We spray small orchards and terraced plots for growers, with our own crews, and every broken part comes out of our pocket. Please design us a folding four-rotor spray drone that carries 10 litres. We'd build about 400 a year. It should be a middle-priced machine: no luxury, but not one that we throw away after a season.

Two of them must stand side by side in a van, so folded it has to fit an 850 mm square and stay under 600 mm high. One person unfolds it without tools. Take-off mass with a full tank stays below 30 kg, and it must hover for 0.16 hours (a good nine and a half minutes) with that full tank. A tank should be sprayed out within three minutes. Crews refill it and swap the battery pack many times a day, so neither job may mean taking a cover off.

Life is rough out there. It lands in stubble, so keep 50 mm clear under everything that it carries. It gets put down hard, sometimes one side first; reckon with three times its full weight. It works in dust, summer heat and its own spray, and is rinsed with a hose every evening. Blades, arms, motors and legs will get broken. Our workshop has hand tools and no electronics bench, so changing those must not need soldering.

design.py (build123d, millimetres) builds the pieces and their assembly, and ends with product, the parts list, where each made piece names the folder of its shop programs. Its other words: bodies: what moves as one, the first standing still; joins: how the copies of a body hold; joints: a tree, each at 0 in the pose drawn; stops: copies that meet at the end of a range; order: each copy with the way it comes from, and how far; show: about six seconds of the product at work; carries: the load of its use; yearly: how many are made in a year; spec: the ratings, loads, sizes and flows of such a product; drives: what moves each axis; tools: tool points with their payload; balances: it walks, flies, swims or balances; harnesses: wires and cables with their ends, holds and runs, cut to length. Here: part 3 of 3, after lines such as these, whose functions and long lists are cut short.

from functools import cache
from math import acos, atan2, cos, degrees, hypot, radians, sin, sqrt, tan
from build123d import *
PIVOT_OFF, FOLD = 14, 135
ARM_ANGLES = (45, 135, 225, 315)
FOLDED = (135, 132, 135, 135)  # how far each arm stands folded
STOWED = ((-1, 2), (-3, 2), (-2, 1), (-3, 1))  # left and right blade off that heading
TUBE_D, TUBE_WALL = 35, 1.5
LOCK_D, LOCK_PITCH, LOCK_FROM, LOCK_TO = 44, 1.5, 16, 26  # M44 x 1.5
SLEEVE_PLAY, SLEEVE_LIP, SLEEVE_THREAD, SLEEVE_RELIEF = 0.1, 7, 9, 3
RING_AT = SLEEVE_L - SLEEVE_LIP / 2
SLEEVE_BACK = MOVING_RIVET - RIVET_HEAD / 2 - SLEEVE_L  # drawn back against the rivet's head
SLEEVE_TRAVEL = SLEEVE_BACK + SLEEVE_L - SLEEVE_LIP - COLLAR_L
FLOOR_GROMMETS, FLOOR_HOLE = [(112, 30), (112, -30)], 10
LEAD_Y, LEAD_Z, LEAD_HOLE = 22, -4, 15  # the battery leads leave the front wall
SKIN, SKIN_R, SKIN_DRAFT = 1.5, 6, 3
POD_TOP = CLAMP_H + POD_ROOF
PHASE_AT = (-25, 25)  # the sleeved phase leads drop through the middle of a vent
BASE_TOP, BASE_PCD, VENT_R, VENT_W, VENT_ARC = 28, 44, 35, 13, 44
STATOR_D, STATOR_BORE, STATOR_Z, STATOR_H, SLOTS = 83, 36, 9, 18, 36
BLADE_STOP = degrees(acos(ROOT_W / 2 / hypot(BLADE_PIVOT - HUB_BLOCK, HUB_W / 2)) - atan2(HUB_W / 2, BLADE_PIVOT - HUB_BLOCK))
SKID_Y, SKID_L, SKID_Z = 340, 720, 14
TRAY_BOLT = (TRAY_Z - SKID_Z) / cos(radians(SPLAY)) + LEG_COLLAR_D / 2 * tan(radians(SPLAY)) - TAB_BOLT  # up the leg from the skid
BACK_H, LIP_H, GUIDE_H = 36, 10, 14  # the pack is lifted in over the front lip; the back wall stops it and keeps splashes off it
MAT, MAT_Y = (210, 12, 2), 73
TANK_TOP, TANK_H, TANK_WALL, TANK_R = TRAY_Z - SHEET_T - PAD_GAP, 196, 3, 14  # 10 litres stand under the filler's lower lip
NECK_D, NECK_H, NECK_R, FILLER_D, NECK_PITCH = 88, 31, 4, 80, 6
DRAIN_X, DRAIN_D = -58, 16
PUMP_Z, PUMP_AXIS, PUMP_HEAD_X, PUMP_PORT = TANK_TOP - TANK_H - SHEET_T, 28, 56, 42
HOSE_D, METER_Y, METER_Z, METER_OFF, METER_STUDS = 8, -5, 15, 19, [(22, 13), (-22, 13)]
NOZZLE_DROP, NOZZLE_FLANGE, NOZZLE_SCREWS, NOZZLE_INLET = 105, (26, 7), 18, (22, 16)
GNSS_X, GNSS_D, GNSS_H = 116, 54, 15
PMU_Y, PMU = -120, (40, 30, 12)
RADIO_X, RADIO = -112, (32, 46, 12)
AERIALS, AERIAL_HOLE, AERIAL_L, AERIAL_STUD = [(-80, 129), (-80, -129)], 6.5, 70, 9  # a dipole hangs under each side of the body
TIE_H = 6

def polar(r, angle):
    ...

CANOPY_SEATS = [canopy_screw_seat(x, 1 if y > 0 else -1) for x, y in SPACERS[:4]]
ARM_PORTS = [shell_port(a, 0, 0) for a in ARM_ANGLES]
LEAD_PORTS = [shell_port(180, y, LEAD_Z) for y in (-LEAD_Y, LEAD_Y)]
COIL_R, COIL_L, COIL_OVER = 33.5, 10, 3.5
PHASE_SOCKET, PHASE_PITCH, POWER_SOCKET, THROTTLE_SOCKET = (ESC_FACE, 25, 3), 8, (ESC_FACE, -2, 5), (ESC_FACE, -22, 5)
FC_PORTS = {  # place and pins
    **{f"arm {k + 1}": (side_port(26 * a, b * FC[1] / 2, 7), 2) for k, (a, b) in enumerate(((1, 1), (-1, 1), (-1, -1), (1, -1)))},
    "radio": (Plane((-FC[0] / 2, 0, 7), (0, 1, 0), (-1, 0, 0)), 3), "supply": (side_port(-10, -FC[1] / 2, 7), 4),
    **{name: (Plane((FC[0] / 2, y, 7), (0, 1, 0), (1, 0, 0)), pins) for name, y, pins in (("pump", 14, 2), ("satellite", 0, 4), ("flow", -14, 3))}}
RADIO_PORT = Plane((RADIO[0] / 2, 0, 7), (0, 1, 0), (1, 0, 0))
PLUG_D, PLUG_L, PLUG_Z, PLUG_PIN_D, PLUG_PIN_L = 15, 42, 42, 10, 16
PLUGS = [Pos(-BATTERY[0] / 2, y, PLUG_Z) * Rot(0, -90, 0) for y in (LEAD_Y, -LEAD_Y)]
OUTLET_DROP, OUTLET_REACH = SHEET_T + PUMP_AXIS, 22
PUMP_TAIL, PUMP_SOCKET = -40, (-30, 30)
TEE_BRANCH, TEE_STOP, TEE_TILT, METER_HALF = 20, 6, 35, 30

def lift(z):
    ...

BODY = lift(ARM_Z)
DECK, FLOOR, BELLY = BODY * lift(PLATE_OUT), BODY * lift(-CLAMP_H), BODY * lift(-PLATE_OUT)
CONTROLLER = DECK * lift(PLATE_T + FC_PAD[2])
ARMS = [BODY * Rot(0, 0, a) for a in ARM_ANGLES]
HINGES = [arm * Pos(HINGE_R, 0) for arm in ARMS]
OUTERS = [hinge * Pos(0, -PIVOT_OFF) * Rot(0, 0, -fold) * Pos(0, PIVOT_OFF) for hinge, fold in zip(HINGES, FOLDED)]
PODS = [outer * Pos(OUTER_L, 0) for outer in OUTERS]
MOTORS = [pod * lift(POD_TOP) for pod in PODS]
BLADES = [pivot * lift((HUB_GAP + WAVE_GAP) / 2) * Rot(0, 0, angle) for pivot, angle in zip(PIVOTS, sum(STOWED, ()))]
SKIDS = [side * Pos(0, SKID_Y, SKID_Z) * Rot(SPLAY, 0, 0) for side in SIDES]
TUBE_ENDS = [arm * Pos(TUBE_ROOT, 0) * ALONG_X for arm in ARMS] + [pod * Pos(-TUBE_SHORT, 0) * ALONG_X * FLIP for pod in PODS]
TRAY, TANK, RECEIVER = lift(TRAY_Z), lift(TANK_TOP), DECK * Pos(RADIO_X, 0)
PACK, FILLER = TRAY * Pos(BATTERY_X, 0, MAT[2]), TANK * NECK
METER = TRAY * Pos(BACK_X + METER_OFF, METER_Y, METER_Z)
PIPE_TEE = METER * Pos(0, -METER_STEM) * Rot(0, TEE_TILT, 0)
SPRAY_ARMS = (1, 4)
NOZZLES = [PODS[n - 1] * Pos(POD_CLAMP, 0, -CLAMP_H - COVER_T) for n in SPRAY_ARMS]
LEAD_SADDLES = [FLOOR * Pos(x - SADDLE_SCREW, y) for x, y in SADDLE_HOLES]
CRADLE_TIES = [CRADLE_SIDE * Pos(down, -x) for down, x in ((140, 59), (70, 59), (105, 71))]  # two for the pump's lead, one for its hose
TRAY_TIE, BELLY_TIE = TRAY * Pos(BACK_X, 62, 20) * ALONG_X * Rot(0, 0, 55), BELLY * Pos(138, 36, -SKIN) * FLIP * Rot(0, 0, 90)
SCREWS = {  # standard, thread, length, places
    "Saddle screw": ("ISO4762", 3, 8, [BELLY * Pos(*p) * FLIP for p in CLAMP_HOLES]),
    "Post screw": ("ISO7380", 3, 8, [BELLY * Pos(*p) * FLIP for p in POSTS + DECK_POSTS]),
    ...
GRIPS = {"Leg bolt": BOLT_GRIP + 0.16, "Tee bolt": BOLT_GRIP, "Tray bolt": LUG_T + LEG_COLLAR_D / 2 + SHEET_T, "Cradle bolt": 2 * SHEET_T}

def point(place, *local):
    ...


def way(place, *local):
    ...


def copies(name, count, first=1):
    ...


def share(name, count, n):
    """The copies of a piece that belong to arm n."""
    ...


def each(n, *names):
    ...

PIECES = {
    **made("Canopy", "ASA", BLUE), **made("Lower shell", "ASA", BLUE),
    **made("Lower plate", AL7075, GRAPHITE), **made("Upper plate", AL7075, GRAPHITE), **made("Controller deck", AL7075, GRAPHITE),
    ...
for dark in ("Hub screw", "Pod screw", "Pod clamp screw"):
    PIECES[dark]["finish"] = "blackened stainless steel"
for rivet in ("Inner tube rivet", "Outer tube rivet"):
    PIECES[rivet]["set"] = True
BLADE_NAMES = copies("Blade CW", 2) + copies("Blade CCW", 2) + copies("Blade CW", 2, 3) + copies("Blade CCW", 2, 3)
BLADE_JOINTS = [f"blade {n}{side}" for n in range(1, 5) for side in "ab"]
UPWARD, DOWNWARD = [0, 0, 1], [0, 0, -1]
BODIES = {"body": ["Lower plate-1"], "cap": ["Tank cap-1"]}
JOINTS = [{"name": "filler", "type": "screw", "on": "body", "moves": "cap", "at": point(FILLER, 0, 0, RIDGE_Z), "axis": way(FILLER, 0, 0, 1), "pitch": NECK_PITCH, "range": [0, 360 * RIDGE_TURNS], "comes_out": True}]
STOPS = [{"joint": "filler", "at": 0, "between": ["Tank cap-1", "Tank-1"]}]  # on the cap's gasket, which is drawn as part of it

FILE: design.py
JOINS = [
    # "glue" here is self-adhesive foam tape, which peels off for service
    ["Power module-1", "Lower plate-1", "glue"], ["Rim gasket-1", "Lower shell-1", "glue"], ["Tie mount-5", "Lower shell-1", "glue"],
    *[[unit, "Upper plate-1", "glue"] for unit in each(1, "Satellite receiver", "Radio receiver")], ["Damping pad-1", "Controller deck-1", "glue"],
    ["Flight controller-1", "Damping pad-1", "glue"], *[[mount, "Tank cradle-1", "glue"] for mount in copies("Tie mount", 3)],
    *[[strip, "Battery tray-1", "glue"] for strip in copies("Tank pad", 2) + copies("Battery mat", 2) + ["Tie mount-4"]],
    # studs and nuts clinch themselves into the sheet by a serrated head and a groove
    *[[stud, "Tank cradle-1", "press"] for stud in copies("Pump stud", 4)], *[each(n, "Bracket nut", "Canopy bracket") + ["press"] for n in range(1, 5)],
    *[[stud, "Battery tray-1", "press"] for stud in copies("Sensor stud", 2)],
    *[each(n, "Cap dowel", "Clamp cap") + ["press"] for n in range(1, 9)], *[each(n, "Saddle dowel", "Clamp saddle") + ["press"] for n in range(1, 5)],
    *[[name, f"Blade tang-{n}", "overmould"] for n, name in enumerate(BLADE_NAMES, 1)],
    # tees are bonded to their skids with epoxy, backed up by cross bolts; bolts alone hold the legs, so that each can be changed singly
    *[each(n, "Leg", "Leg collar") + ["clamp"] for n in range(1, 5)],
    *[[tee, f"Skid-{k // 2 + 1}", "glue"] for k, tee in enumerate(copies("Skid tee", 4))],
    *[[cap, f"Skid-{k // 2 + 1}", "press"] for k, cap in enumerate(copies("Skid cap", 4))],
    *[[plug, "Battery-1", "press"] for plug in copies("Battery plug", 2)],  # sprung contacts, pulled by hand at each change of pack
    *[[strap, "Battery-1", "tie"] for strap in copies("Battery strap", 2)],  # drawn tight through a buckle and closed by hook and loop
    ["Tank bush-1", "Tank-1", "press"], ["Tank outlet-1", "Tank bush-1", "press"],
    # push-in fittings hold by a toothed collet, seal by an O-ring and let go by hand
    ["Flow sensor-1", "Pipe tee-1", "press"],
]
for k, n in enumerate(range(1, 5)):
    arm, sleeve, rotor, fold, lock = (f"{name} {n}" for name in ("arm", "sleeve", "rotor", "fold", "lock"))
    BODIES[arm] = [
        *each(n, "Moving hinge half", "Hinge pin", "Outer tube", "Outer tube rivet", "Motor pod", "Pod cover", "Speed controller", "Motor base", "Stator", "Stator pin"),
        *each(n + 4, "Clamp saddle", "Clamp cap", "Cap dowel", "Tube grommet"), f"Spacer-{n + 8}",
        *share("Hinge shim", 2, n), *share("Bearing outer ring", 2, n), *share("Pod clamp screw", 4, n), *share("Pod screw", 3, n), *share("Cover screw", 5, n), *share("Motor screw", 4, n)]
    BODIES[sleeve] = each(n, "Lock sleeve", "Sleeve O-ring")
    BODIES[rotor] = [
        *each(n, "Motor bell", "Motor shaft", "Flux ring", "Rotor magnets", "Bearing wave spring", "Shaft retainer", "Retainer screw", "Propeller hub", "Hub cap"),
        *[copy for name in ("Bearing inner ring", "Blade bush", "Blade wave spring", "Blade washer", "Hub screw", "Blade bolt") for copy in share(name, 2, n)], *share("Blade washer", 2, n + 4)]
    # the coiled pin springs into its holes, and each blind rivet is upset by its own mandrel
    JOINS += [each(n, a, b) + [how] for a, b, how in (
        ("Inner tube", "Fixed hinge half", "glue"), ("Outer tube", "Moving hinge half", "glue"), ("Hinge pin", "Moving hinge half", "press"),
        ("Inner tube rivet", "Inner tube", "stake"), ("Outer tube rivet", "Outer tube", "stake"),
        ("Tube grommet", "Inner tube", "press"), ("Stator pin", "Motor base", "press"),
        ("Stator", "Motor base", "glue"), ("Rotor magnets", "Flux ring", "glue"), ("Motor bell", "Flux ring", "glue"), ("Motor shaft", "Motor bell", "press"))]
    JOINS += [[race, f"Motor base-{n}", "press"] for race in share("Bearing outer ring", 2, n)] + [[f"Tube grommet-{n + 4}", f"Outer tube-{n}", "press"]]
    JOINS += [[bolt, f"{tapped_piece}-{n}", "glue"] for name, count, tapped_piece in (("Blade bolt", 2, "Propeller hub"), ("Hub screw", 2, "Motor bell"), ("Retainer screw", 1, "Motor shaft"))
              for bolt in share(name, count, n)]  # threadlocker, which a key undoes
    straight = {fold: FOLDED[k]}
    JOINTS += [
        {"name": fold, "type": "hinge", "on": "body", "moves": arm, "at": point(HINGES[k], 0, -PIVOT_OFF, 0), "axis": UPWARD, "range": [FOLDED[k] - FOLD, FOLDED[k]],
         "holds_by": each(n, "Hinge pin", "Fixed hinge half")},
        # the sleeve slides freely up to the thread, and its six turns draw it the last 9 mm; slide and turn are given apart
        {"name": lock, "type": "turn-slide", "on": arm, "moves": sleeve, "at": point(OUTERS[k], SLEEVE_BACK + RING_AT, 0, 0), "axis": way(OUTERS[k], -1, 0, 0),
         "range": {"slide": [0, SLEEVE_TRAVEL], "turn": [0, 360 * SLEEVE_THREAD / LOCK_PITCH]}, "after": straight, "holds_by": each(n, "Sleeve O-ring", "Moving hinge half")},
        {"name": rotor, "type": "hinge", "on": arm, "moves": rotor, "at": point(MOTORS[k], 0, 0, BASE_TOP / 2), "axis": UPWARD}]
    STOPS += [{"joint": fold, "at": angle, "between": each(n, "Moving hinge half", "Fixed hinge half")} for angle in (FOLDED[k] - FOLD, FOLDED[k])]
    STOPS += [{"joint": f"{lock}.slide", "at": 0, "between": each(n, "Lock sleeve", "Outer tube rivet")}, {"joint": f"{lock}.slide", "at": SLEEVE_TRAVEL, "between": each(n, "Lock sleeve", "Moving hinge half")}]
    for b, side, stowed in zip((2 * k, 2 * k + 1), (1, -1), STOWED[k]):
        ends = sorted(round(side * angle - stowed, 1) for angle in (-BLADE_STOP, 180 + BLADE_STOP))
        BODIES[BLADE_JOINTS[b]] = [BLADE_NAMES[b], f"Blade tang-{b + 1}"]
        JOINTS.append({"name": BLADE_JOINTS[b], "type": "hinge", "on": rotor, "moves": BLADE_JOINTS[b], "at": point(BLADES[b], 0, 0, 0), "axis": UPWARD, "range": ends,
                       "after": straight, "holds_by": [f"Blade washer-{b + 1}", BLADE_NAMES[b]]})  # pressed by the wave spring
        STOPS += [{"joint": BLADE_JOINTS[b], "at": angle, "between": [BLADE_NAMES[b], f"Propeller hub-{n}"]} for angle in ends]
for k, n in enumerate(SPRAY_ARMS, 1):
    BODIES[f"arm {n}"] += each(k, "Nozzle", "Nozzle tip") + share("Nozzle screw", 4, k)


# ---- Order of assembly
def put(names, direction=None, travel=40):
    step = {"put": [names] if isinstance(names, str) else names}
    return {**step, "from": direction, "travel": travel} if direction else step


def drive(name, count=None, first=1):
    """Steps for screws of one name; those that go in the same way share a step, and their nuts follow."""
    *_, length, places = SCREWS[name]
    ways = {}
    for k in range(first, first + (count or len(places))):
        ways.setdefault(tuple(way(places[k - 1], 0, 0, 1)), []).append(f"{name}-{k}")
    steps = [put(names, list(w), length + 4) for w, names in ways.items()]
    return steps + [put([c.replace("bolt", "nut") for c in names], [-v for v in w], 12) for w, names in ways.items() if name in GRIPS]


def group(name, *steps):
    return {"group": name, "steps": list(steps)}


def arm_steps(n):
    outward, inward = way(OUTERS[n - 1], 1, 0, 0), way(ARMS[n - 1], -1, 0, 0)
    bearings = [each(2 * n - low, "Bearing outer ring", "Bearing inner ring") for low in (1, 0)]
    return [
        group(f"ring {n}", put(f"Flux ring-{n}"), put(f"Rotor magnets-{n}", UPWARD)),
        group(f"bell {n}", put(f"Motor bell-{n}"), put(f"Motor shaft-{n}", UPWARD, 50), put(f"@ring {n}", DOWNWARD)),
        group(f"motor {n}", put(f"Motor base-{n}"), put(bearings[0], DOWNWARD), put(bearings[1], UPWARD), put(f"Stator pin-{n}", UPWARD), put(f"Stator-{n}", UPWARD), put(f"Bearing wave spring-{n}", UPWARD),
              put(f"@bell {n}", UPWARD, 50), put(f"Shaft retainer-{n}", DOWNWARD), *drive("Retainer screw", 1, n)),
        group(f"drive {n}", put(f"Motor pod-{n}"), put(f"@motor {n}", UPWARD), *drive("Motor screw", 4, 4 * n - 3),
              put([f"Speed controller-{n}", f"Spacer-{n + 8}"], DOWNWARD, 50), *drive("Pod screw", 3, 3 * n - 2)),
        group(f"sleeve set {n}", put(f"Lock sleeve-{n}"), put(f"Sleeve O-ring-{n}", outward, 10)),
        *[group(f"cap {k}", put(f"Clamp cap-{k}"), put(f"Cap dowel-{k}", UPWARD, 12)) for k in (n, n + 4)],
        group(f"arm set {n}", put(f"Moving hinge half-{n}"), put(f"@sleeve set {n}", outward, 60), put(f"Outer tube-{n}", outward, 60), put(f"Outer tube rivet-{n}", UPWARD, 12),
              put(f"Fixed hinge half-{n}", inward), put(share("Hinge shim", 2, n), way(ARMS[n - 1], *polar(1, 25), 0), 20),
              put(f"Hinge pin-{n}", UPWARD), put(f"Inner tube-{n}", inward, 60), put(f"Inner tube rivet-{n}", UPWARD, 12),
              put(f"Tube grommet-{n}", inward, 15), put(f"Tube grommet-{n + 4}", outward, 15), put(f"@cap {n + 4}", UPWARD),
              put(f"@drive {n}", UPWARD, 60), put(f"Clamp saddle-{n + 4}", DOWNWARD), *drive("Pod clamp screw", 4, 4 * n - 3)),
        put(f"@arm set {n}", way(ARMS[n - 1], 1, 0, 0), 70), put(f"@cap {n}", UPWARD)]


def cover_steps(n):
    if n not in SPRAY_ARMS:
        return [put(f"Pod cover-{n}", DOWNWARD)]
    k = SPRAY_ARMS.index(n) + 1
    return [group(f"cover {n}", put(f"Pod cover-{n}"), put(each(k, "Nozzle", "Nozzle tip"), DOWNWARD), *drive("Nozzle screw", 4, 4 * k - 3)), put(f"@cover {n}", DOWNWARD)]


def gear_steps(n):
    down = way(SKIDS[n - 1], 0, 0, -1)
    ends = [(2 * n - 1, way(SKIDS[n - 1], 1, 0, 0)), (2 * n, way(SKIDS[n - 1], -1, 0, 0))]
    return [
        put(share("Leg", 2, n), down, 50), *drive("Leg bolt", 2, 2 * n - 1), put(share("Leg collar", 2, n), down, round(TRAY_BOLT) + 10),
        group(f"skid {n}", put(f"Skid-{n}"), *[put(f"Skid tee-{k}", w, SKID_L / 2) for k, w in ends], *drive("Tee bolt", 2, 2 * n - 1), *[put(f"Skid cap-{k}", w) for k, w in ends]),
        put(f"@skid {n}", down, 50), *drive("Tee bolt", 2, 2 * n + 3)]


ORDER = [
    put("Lower plate-1"), *[step for n in range(1, 5) for step in (group(f"saddle {n}", put(f"Clamp saddle-{n}"), put(f"Saddle dowel-{n}", DOWNWARD, 12)), put(f"@saddle {n}", UPWARD))], *drive("Saddle screw"),
    put(copies("Board post", 4) + copies("Lead saddle", 2) + copies("Spacer", 4, 13), UPWARD, 50), *drive("Post screw"), *drive("Lead saddle screw"),
    put("Power module-1", UPWARD), put("Lower shell-1", DOWNWARD, 70), put(copies("Spacer", 8), UPWARD, 60), *drive("Shell screw"),
    put(copies("Leg socket", 4), DOWNWARD), *drive("Socket screw"), put(copies("Floor grommet", 2), DOWNWARD, 12),
    put(copies("Aerial", 2) + ["Tie mount-5"], DOWNWARD, 15), put(copies("Aerial nut", 2), UPWARD, 12), {"put": ["Rim gasket-1"], "in_place": "wound"},
    *[put(f"Arm seal-{k + 1}", list(port.z_dir), 12) for k, port in enumerate(ARM_PORTS)], put(copies("Lead grommet", 2), list(LEAD_PORTS[0].z_dir), 12),
    *gear_steps(1), *gear_steps(2),
    put("Distribution board-1", UPWARD, 60), *drive("Board screw"),
    group("tray", put("Battery tray-1"), put(copies("Sensor stud", 2), [-1, 0, 0], 16), put(copies("Tank pad", 2), DOWNWARD), put(copies("Battery mat", 2), UPWARD),
          put(["Tie mount-4", "Flow sensor-1"], [1, 0, 0]), put(copies("Sensor nut", 2), [1, 0, 0], 12), put("Pipe tee-1", [0, -1, 0], 20)),
    put("@tray", DOWNWARD, 60), *drive("Tray bolt"),
    group("cradle", put("Tank cradle-1"), put(copies("Tie mount", 3), [0, 1, 0]), put(copies("Pump stud", 4), UPWARD, 16), put("Pump-1", DOWNWARD), put(copies("Pump nut", 4), DOWNWARD, 12)),
    group("tank", put("Tank-1"), put("Tank bush-1", DOWNWARD, 12), put("@cradle", DOWNWARD, TANK_H + 10), put("Tank outlet-1", DOWNWARD, 60)),
    put("@tank", DOWNWARD, 100), *drive("Cradle bolt"), {**put("Tank cap-1", way(FILLER, 0, 0, 1), 4 * NECK_PITCH), "lead": NECK_PITCH, "at": point(FILLER, 0, 0, NECK_H)},
    *[step for n in range(1, 5) for step in arm_steps(n)],
    put("Upper plate-1", UPWARD), *drive("Root clamp screw"), *drive("Plate screw"), put(copies("Aerial grommet", 2), UPWARD, 12),
    *[step for n, seat in enumerate(CANOPY_SEATS, 1) for step in (group(f"bracket {n}", put(f"Canopy bracket-{n}"), put(f"Bracket nut-{n}", list(-seat.z_dir), 5)), put(f"@bracket {n}", UPWARD))],
    *drive("Bracket screw"), put("Controller deck-1", UPWARD), *drive("Deck screw"),
    put(each(1, "Damping pad", "Satellite receiver", "Radio receiver"), UPWARD), put("Flight controller-1", UPWARD),
    *[step for n in range(1, 5) for step in (*cover_steps(n), *drive("Cover screw", 5, 5 * n - 4))],
    put("Canopy-1", UPWARD, 60), *[put(f"Sealing washer-{k + 1}", list(seat.z_dir), 10) for k, seat in enumerate(CANOPY_SEATS)], *drive("Canopy screw"),
    put(copies("Propeller hub", 4), UPWARD), put(copies("Blade bush", 8), UPWARD), put(copies("Blade wave spring", 8), UPWARD), put(copies("Blade washer", 8), UPWARD),
    *[step for n, name in enumerate(BLADE_NAMES, 1) for step in (group(f"blade {n}", put(f"Blade tang-{n}"), put(name, UPWARD)), put(f"@blade {n}", UPWARD))],  # moulded as one
    put(copies("Blade washer", 8, 9), UPWARD), put(copies("Hub cap", 4), UPWARD), *drive("Hub screw"), *drive("Blade bolt"),
    {"put": ["Battery-1"], "path": [[0, 0, LIP_H - MAT[2] + 1], [-300, 0, 0]]}, {"put": copies("Battery strap", 2), "in_place": "threaded"}, put(copies("Battery plug", 2), [-1, 0, 0], 25),
]

# ---- Wiring and hoses
# VBAT: 44.4 V from the 12S pack through its fuse and switch, two 180 A anti-spark plugs and 4 AWG leads to the distribution board:
#   88 A in a full hover, 108 A with all drives at their rating, up to 209 A for seconds at the speed cap.
#   J3 to J6 (XT90: 45 A, 90 A at the peak) feed the speed controllers, 26.5 A each at the rating and up to 52 A for seconds at the speed cap; each drives its stator by three
#   phase leads on 5.5 mm bullets, 35 A and 80 A, without brake or encoder. 12 AWG silicone wire bears 38 A without end.
#   J7, fused 3 A, feeds the pump by its A-coded M12 socket: 1 plus, 3 minus, 4 pulse, 2 its return. J8, fused 2 A, feeds the power module.
# +5V: 3 A from the power module to the flight controller, which feeds satellite receiver, radio receiver and flow sensor.
# The flight controller sends a throttle pulse to each speed controller and the pump; a radio command, received by two aerials under the body, disarms them all.
#   The speed controllers' inputs are opto-isolated, so no motor current returns by the thin throttle leads.
BOARD, FC_NAME = "Distribution board-1", "Flight controller-1"


def end(copy, by, place, spot, out, row=None, **more):
    return {"on": copy, "by": by, "at": point(place, *spot), "out": way(place, *out), **({"row": way(place, *row)} if row else {}), **more}


def fc_end(name):
    port, pins = FC_PORTS[name]
    return end(FC_NAME, f"JST GH {pins}", CONTROLLER * port.location, (0, 0, 0), (0, 0, 1), (1, 0, 0), keyed="numbered sleeve")


def tie(copy, place, spot, along):
    return {"tie": copy, "at": point(place, *spot), "along": way(place, *along)}


def gripped(copy, place):
    return {"by": copy, "at": point(place, 0, 0, 1), "along": way(place, 0, 0, 1)}


def via(place, *spots):
    return [point(place, *spot) for spot in spots]


def thin_wires(a, b, nets):
    return [[net, f"{a}.{k + 1}", f"{b}.{k + 1}", f"AWG26 silicone {colour}", amps] for k, (net, colour, amps) in enumerate(nets)]

def arm_harnesses(n):
    hinge, outer, pod, esc = HINGES[n - 1], OUTERS[n - 1], PODS[n - 1], f"Speed controller-{n}"
    sx, sy = (round(v) for v in polar(sqrt(2), ARM_ANGLES[n - 1]))
    bow = [point(hinge * Pos(0, -PIVOT_OFF) * Rot(0, 0, -FOLDED[n - 1] * part), 0, r, 0) for part, r in ((1, 19), (0.5, 21), (0, 19))]
    through = via(outer, (60, 0, 0)) + bow + via(hinge, (-60, 0, 0))
    clamped = f"Pod clamp screw-{4 * n}"
    return [
        {"name": f"Phases {n}", "after": f"Pod screw-{3 * n}",
         "ends": {"motor": end(f"Stator-{n}", "lead", pod, (*PHASE_AT, POD_TOP + STATOR_Z - COIL_OVER), (0, 0, -1), (0.707, 0.707, 0)), "esc": end(esc, "bullet", pod, PHASE_SOCKET, (-1, 0, 0), (0, 1, 0), pitch=PHASE_PITCH, amps=100, mm2=4, keyed="by the wires' colours")},
         "holds": {}, "runs": [{"via": ["motor", 48, "esc"], "cover": "sleeve"}],
         "wires": [[f"{phase}{n}", f"motor.{k + 1}", f"esc.{k + 1}", f"AWG12 silicone {colour}", 35] for k, (phase, colour) in enumerate(zip("UVW", ("red", "black", "blue")))]},
        # drawn through the bare arm on the bench, before its pod goes on; it has plugs at both ends
        {"name": f"Arm {n}", "after": f"Tube grommet-{n + 4}",
         "ends": {"power": end(esc, "XT90", pod, POWER_SOCKET, (-1, 0, 0), (0, 1, 0), after=clamped, fitted_in_place=True),
                  "throttle": end(esc, "M5 2", pod, THROTTLE_SOCKET, (-1, 0, 0), (0, 1, 0), after=clamped, fitted_in_place=True),
                  "board": {"board": BOARD, "ref": f"J{n + 2}", "after": f"@arm set {n}", "keyed": "each lead reaches its own socket"}, "fc": {**fc_end(f"arm {n}"), "after": FC_NAME}},
         "holds": {"root": gripped(f"Tube grommet-{n}", TUBE_ENDS[n - 1]), "pod": gripped(f"Tube grommet-{n + 4}", TUBE_ENDS[n + 3])},
         "runs": [["power", 48, "pod"], ["throttle", 55, "pod"], {"via": ["pod", 558, *through, "root"], "cover": "sleeve"}, ["root", 52, "board"],
                  ["root", 115, *via(BODY, (52 * sx, 57 * sy, 12), (44 * sx, 52 * sy, 28), (29 * sx, 40 * sy, 35)), "fc"]],
         "wires": [["GND", "power.1", "board.1", "AWG12 silicone black", 26.5], ["VBAT", "power.2", "board.2", "AWG12 silicone red", 26.5],
                   [f"THROTTLE{n}", "throttle.1", "fc.1", "AWG26 silicone white", 0.01], ["GND", "throttle.2", "fc.2", "AWG26 silicone black", 0.01]]}]


def battery_lead(n, net, colour):
    y = LEAD_Y if n == 1 else -LEAD_Y
    plug = end("Battery-1", "bullet", PACK * PLUGS[n - 1], (0, 0, PLUG_L), (0, 0, 1), drawn=f"Battery plug-{n}", amps=180, mm2=25,
               keyed="plus is a pin, minus a socket")
    return {"name": f"Battery lead {colour}", "after": "Board screw-1",
            "ends": {"board": {"board": BOARD, "ref": f"J{n}", "out": [-1, 0, 0]}, "pack": {**plug, "after": f"Battery plug-{n}", "fitted_in_place": True}},
            "holds": {"grip": tie(f"Lead saddle-{n}", LEAD_SADDLES[n - 1], (0, 0, TIE_H + 5.5), (1, 0, 0))},
            "runs": [["board", 66, "grip"], {"via": ["grip", 205, *via(BODY, (-152, y, LEAD_Z), (-195, y, -16), (-211, y, -46), (-196, y, -80)), "pack"], "cover": "shrink"}],
            "wires": [[net, "board.1", "pack.1", f"AWG4 silicone {colour}", 108]]}


def aerial_lead(n):
    (x, y), side = AERIALS[n - 1], 3 - 2 * n
    return {"name": f"Aerial lead {n}", "after": FC_NAME,
            "ends": {"aerial": end(f"Aerial-{n}", "lead", BELLY, (x, y, AERIAL_STUD - SKIN), (0, 0, 1)), "radio": end("Radio receiver-1", "U.FL", RECEIVER, (0, side * 17, RADIO[2]), (0, 0, 1), exit=[0, side, 0], keyed="either socket serves")},
            "holds": {"taped": {"by": "tape", "on": "Upper plate-1", "at": point(DECK, x - 10, side * 72, 0.8), "along": [0, 1, 0]}},
            "runs": [["aerial", 118, *via(DECK, (x, y, 0), (x - 3, y - side * 16, 18)), "taped", 70, "radio"]], "cables": [{"kind": "coax", "d": 1.4, "from": "aerial", "to": "radio"}]}


def hose(name, after, a, b, *run, **holds):
    return {"name": name, "after": after, "ends": {"a": a, "b": b}, "holds": holds, "runs": [["a", *run, "b"]], "cables": [{"kind": "clear PU hose", "d": HOSE_D, "from": "a", "to": "b"}]}


def nozzle_hose(k, outlet, *approach, **holds):
    """From the tee along the underside of an arm, with a loop below its hinge."""
    n, under = SPRAY_ARMS[k - 1], -(TUBE_D + HOSE_D) / 2
    hinge, outer = HINGES[n - 1], OUTERS[n - 1]
    return hose(f"Nozzle hose {k}", f"Cover screw-{5 * n}", end("Pipe tee-1", "fitting", PIPE_TEE, Vector(outlet) * TEE_BRANCH, outlet),
                end(f"Nozzle-{k}", "fitting", NOZZLES[k - 1], (-NOZZLE_INLET[0], 0, -NOZZLE_INLET[1]), (-1, 0, 0)),
                *approach, "inner", 250, *via(hinge, (-40, 4, -38), (-2, -32, -52)), *via(outer, (65, 4, -40)), "outer", 110, **holds,
                inner=tie(f"Inner tube-{n}", hinge, (-105, 0, under), (1, 0, 0)), outer=tie(f"Outer tube-{n}", outer, (125, 0, under), (1, 0, 0)))


PUMP_LEVEL = lift(PUMP_Z - PUMP_AXIS)
HARNESSES = [
    *[harness for n in range(1, 5) for harness in arm_harnesses(n)],
    battery_lead(1, "VBAT", "red"), battery_lead(2, "GND", "black"), aerial_lead(1), aerial_lead(2),
    {"name": "Power module feed", "after": FC_NAME, "holds": {},
     "ends": {"module": end("Power module-1", "lead", FLOOR, (0, PMU_Y + PMU[1] / 2, 7), (0, 1, 0), (1, 0, 0)), "board": {"board": BOARD, "ref": "J8", "keyed": "each lead reaches its own socket"}},
     "runs": [["module", 43, "board"]], "wires": [["GND", "module.1", "board.1", "AWG20 silicone black", 0.3], ["VPMU", "module.2", "board.2", "AWG20 silicone red", 0.3]]},
    {"name": "Controller supply", "after": FC_NAME, "holds": {},
     "ends": {"module": end("Power module-1", "lead", FLOOR, (-PMU[0] / 2, PMU_Y + 8, 6), (-1, 0, 0), (0, 1, 0)), "fc": fc_end("supply")},
     "runs": [{"via": ["module", 145, *via(BODY, (-44, -96, -8), (-46, -74, 14), (-36, -62, 35), (-14, -45, 37)), "fc"], "cover": "sleeve"}],
     "wires": thin_wires("module", "fc", (("+5V", "red", 0.9), ("GND", "black", 0.9), ("VSENSE", "yellow", 0.01), ("GND", "black", 0.01)))},
    {"name": "Satellite lead", "after": FC_NAME, "holds": {},
     "ends": {"gnss": end("Satellite receiver-1", "lead", DECK, (GNSS_X - GNSS_D / 2, 0, 6), (-1, 0, 0), (0, 1, 0)), "fc": fc_end("satellite")},
     "runs": [{"via": ["gnss", 54, "fc"], "cover": "twisted"}], "wires": thin_wires("gnss", "fc", (("+5V", "red", 0.2), ("CAN_H", "white", 0.01), ("CAN_L", "yellow", 0.01), ("GND", "black", 0.2)))},
    {"name": "Radio lead", "after": FC_NAME, "holds": {},
     "ends": {"radio": end("Radio receiver-1", "JST GH 3", RECEIVER * RADIO_PORT.location, (0, 0, 0), (0, 0, 1), (1, 0, 0)), "fc": fc_end("radio")},
     "runs": [["radio", 59, "fc"]], "wires": thin_wires("radio", "fc", (("SBUS", "white", 0.01), ("+5V", "red", 0.2), ("GND", "black", 0.2)))},
    {"name": "Pump lead", "after": "Upper plate-1",
     "ends": {"pump": end("Pump-1", "M12 4", PUMP_LEVEL, (*PUMP_SOCKET, 0), (0, 1, 0), (1, 0, 0)), "fc": {**fc_end("pump"), "after": FC_NAME, "fitted_in_place": True},
              "board": {"board": BOARD, "ref": "J7", "fitted_in_place": True, "keyed": "each lead reaches its own socket"}},
     "holds": {**{name: tie(f"Tie mount-{k + 1}", CRADLE_TIES[k], (0, 0, TIE_H + 2.5), (1, 0, 0)) for k, name in enumerate(("low", "high"))},
               "tray": tie("Tie mount-4", TRAY_TIE, (0, 0, TIE_H + 2.5), (1, 0, 0)), "split": {"at": point(BODY, *FLOOR_GROMMETS[0], -12), "along": UPWARD}},
     "runs": [{"via": ["pump", 175, *via(PUMP_LEVEL, (-10, 108, 4), (45, 122, 34)), "low"], "cover": "sleeve"}, {"via": ["low", 72, "high"], "cover": "sleeve"},
              {"via": ["high", 165, *via(TRAY, (84, 138, -34), (104, 122, -2)), "tray"], "cover": "sleeve"},
              {"via": ["tray", 115, *via(TRAY, (113, 36, 56)), *via(BODY, (*FLOOR_GROMMETS[0], -34)), "split"], "cover": "sleeve"},
              ["split", 75, *via(BODY, (104, 16, 6), (88, 2, -2)), "board"],
              {"via": ["split", 120, *via(BODY, (100, 36, 10), (76, 41, 14), (64, 37, 32), (54, 17, 36)), "fc"], "cover": "sleeve"}],
     "wires": [["GND", "pump.3", "board.1", "AWG20 silicone black", 1.2], ["VPUMP", "pump.1", "board.2", "AWG20 silicone red", 1.2],
               ["PUMP", "pump.4", "fc.1", "AWG26 silicone white", 0.01], ["GND", "pump.2", "fc.2", "AWG26 silicone black", 0.01]]},
    {"name": "Flow sensor lead", "after": FC_NAME,
     "ends": {"sensor": end("Flow sensor-1", "lead", METER, (0, -6, 14), (0, 0, 1), (0, 1, 0)), "fc": fc_end("flow")},
     "holds": {"inside": {"at": point(BODY, *FLOOR_GROMMETS[1], -12), "along": UPWARD}},
     "runs": [{"via": ["sensor", 100, *via(BODY, (*FLOOR_GROMMETS[1], -34)), "inside"], "cover": "sleeve"},
              {"via": ["inside", 120, *via(BODY, (100, -36, 10), (76, -41, 14), (64, -37, 32), (54, -17, 36)), "fc"], "cover": "braid"}],
     "wires": thin_wires("sensor", "fc", (("FLOW", "yellow", 0.01), ("+5V", "red", 0.02), ("GND", "black", 0.02)))},
    hose("Suction hose", "Tank cap-1", end("Tank outlet-1", "fitting", PUMP_LEVEL, (DRAIN_X, -OUTLET_REACH, 0), (0, -1, 0)), end("Pump-1", "fitting", PUMP_LEVEL, (PUMP_HEAD_X, -PUMP_PORT, 0), (0, -1, 0)),
         230, *via(PUMP_LEVEL, (-45, -85, 0), (0, -110, 0), (42, -94, 0))),
    hose("Pressure hose", "Tank cap-1", end("Pump-1", "fitting", PUMP_LEVEL, (PUMP_HEAD_X, PUMP_PORT, 0), (0, 1, 0)), end("Flow sensor-1", "fitting", METER, (0, METER_HALF, 0), (0, 1, 0)),
         185, *via(PUMP_LEVEL, (62, 105, 20)), "band", 240, *via(TRAY, (100, 138, -40), (124, 110, 10)), band=tie("Tie mount-3", CRADLE_TIES[2], (0, 0, TIE_H + HOSE_D / 2), (1, 0, 0))),
    nozzle_hose(1, (0, 0, 1), 135, *via(BODY, (146, -28, -52)), "belly", 180, belly=tie("Tie mount-5", BELLY_TIE, (0, 0, TIE_H + HOSE_D / 2), (1, 0, 0))),
    nozzle_hose(2, (0, -1, 0), 185, *via(BODY, (142, -138, -70))),
]

SPREAD = {name: side * 90 - stowed for name, side, stowed in zip(BLADE_JOINTS, (1, -1) * 4, sum(STOWED, ()))}
SHOW = [
    {"move": {f"fold {k + 1}": fold for k, fold in enumerate(FOLDED)}, "seconds": 2},
    {"move": {f"lock {n}.slide": SLEEVE_TRAVEL - SLEEVE_THREAD for n in range(1, 5)}, "seconds": 0.5},
    {"move": {f"lock {n}.{part}": value for n in range(1, 5) for part, value in (("slide", SLEEVE_TRAVEL), ("turn", 360 * SLEEVE_THREAD / LOCK_PITCH))}, "seconds": 0.8},
    {"move": SPREAD, "seconds": 1},
    {"move": {f"rotor {n}": 1440 * (-1) ** n for n in range(1, 5)}, "seconds": 3, "steady": True},
]

product = {
    "name": "Folding four-rotor spray drone, 10 litres",
    "yearly": 400,
    "pieces": PIECES,
    "bodies": BODIES,
    "joins": JOINS,
    "joints": JOINTS,
    "stops": STOPS,
    # 0.08 N m an ampere: 35 A without end, 80 A at the peak; 5,330 rpm unloaded, but capped at 4,150 by the speed controllers. They run only with the arms locked straight.
    # A propeller asks 2.45 N m for 68 N at 3,200 rpm (hover, tank full), and 5.4 N m for 147 N at 4,700 rpm.
    "drives": [{"joint": f"rotor {n}", "by": each(n, "Stator", "Rotor magnets"), "rated": 2.8, "peak": 6.4, "speed": 4150 * 6, "brake": False} for n in range(1, 5)],
    "tools": [{"on": "Tank-1", "at": [20, 0, TANK_TOP - TANK_H / 2], "payload_kg": 10}],
    "balances": True,
    "carries": [{"on": ["Tank-1"], "newtons": 100}],
    "harnesses": HARNESSES,
    "order": ORDER,
    "show": SHOW,
    "spec": {
        "grams": 15900,
        "volts": 44.4,
        "watts": 3800,
        "run_hours": 0.16,  # hovering with a full tank
        "flows": [{"of": "water", "bar": 3, "in": point(METER, 0, METER_HALF - 2, 0), "out": point(PIPE_TEE, *outlet), "bore": 4} for outlet in ((0, 0, TEE_BRANCH - 2), (0, 2 - TEE_BRANCH, 0))]
        + [{"of": "water", "bar": 3, "in": point(nozzle, 2 - NOZZLE_INLET[0], 0, -NOZZLE_INLET[1]), "out": point(nozzle, 0, 0, 10 - NOZZLE_DROP), "bore": 4} for nozzle in NOZZLES]
        + [{"of": "water", "bar": 0, "in": point(FILLER, 0, 0, NECK_H / 2), "out": point(PUMP_LEVEL, DRAIN_X, 2 - OUTLET_REACH, 0), "bore": 1}],
        "loads": [{"on": f"Motor pod-{k + 1}", "newtons": 147, "way": UPWARD, "at": point(MOTORS[k], 0, 0, 0)} for k in range(4)],  # thrust without the speed cap
    },
}
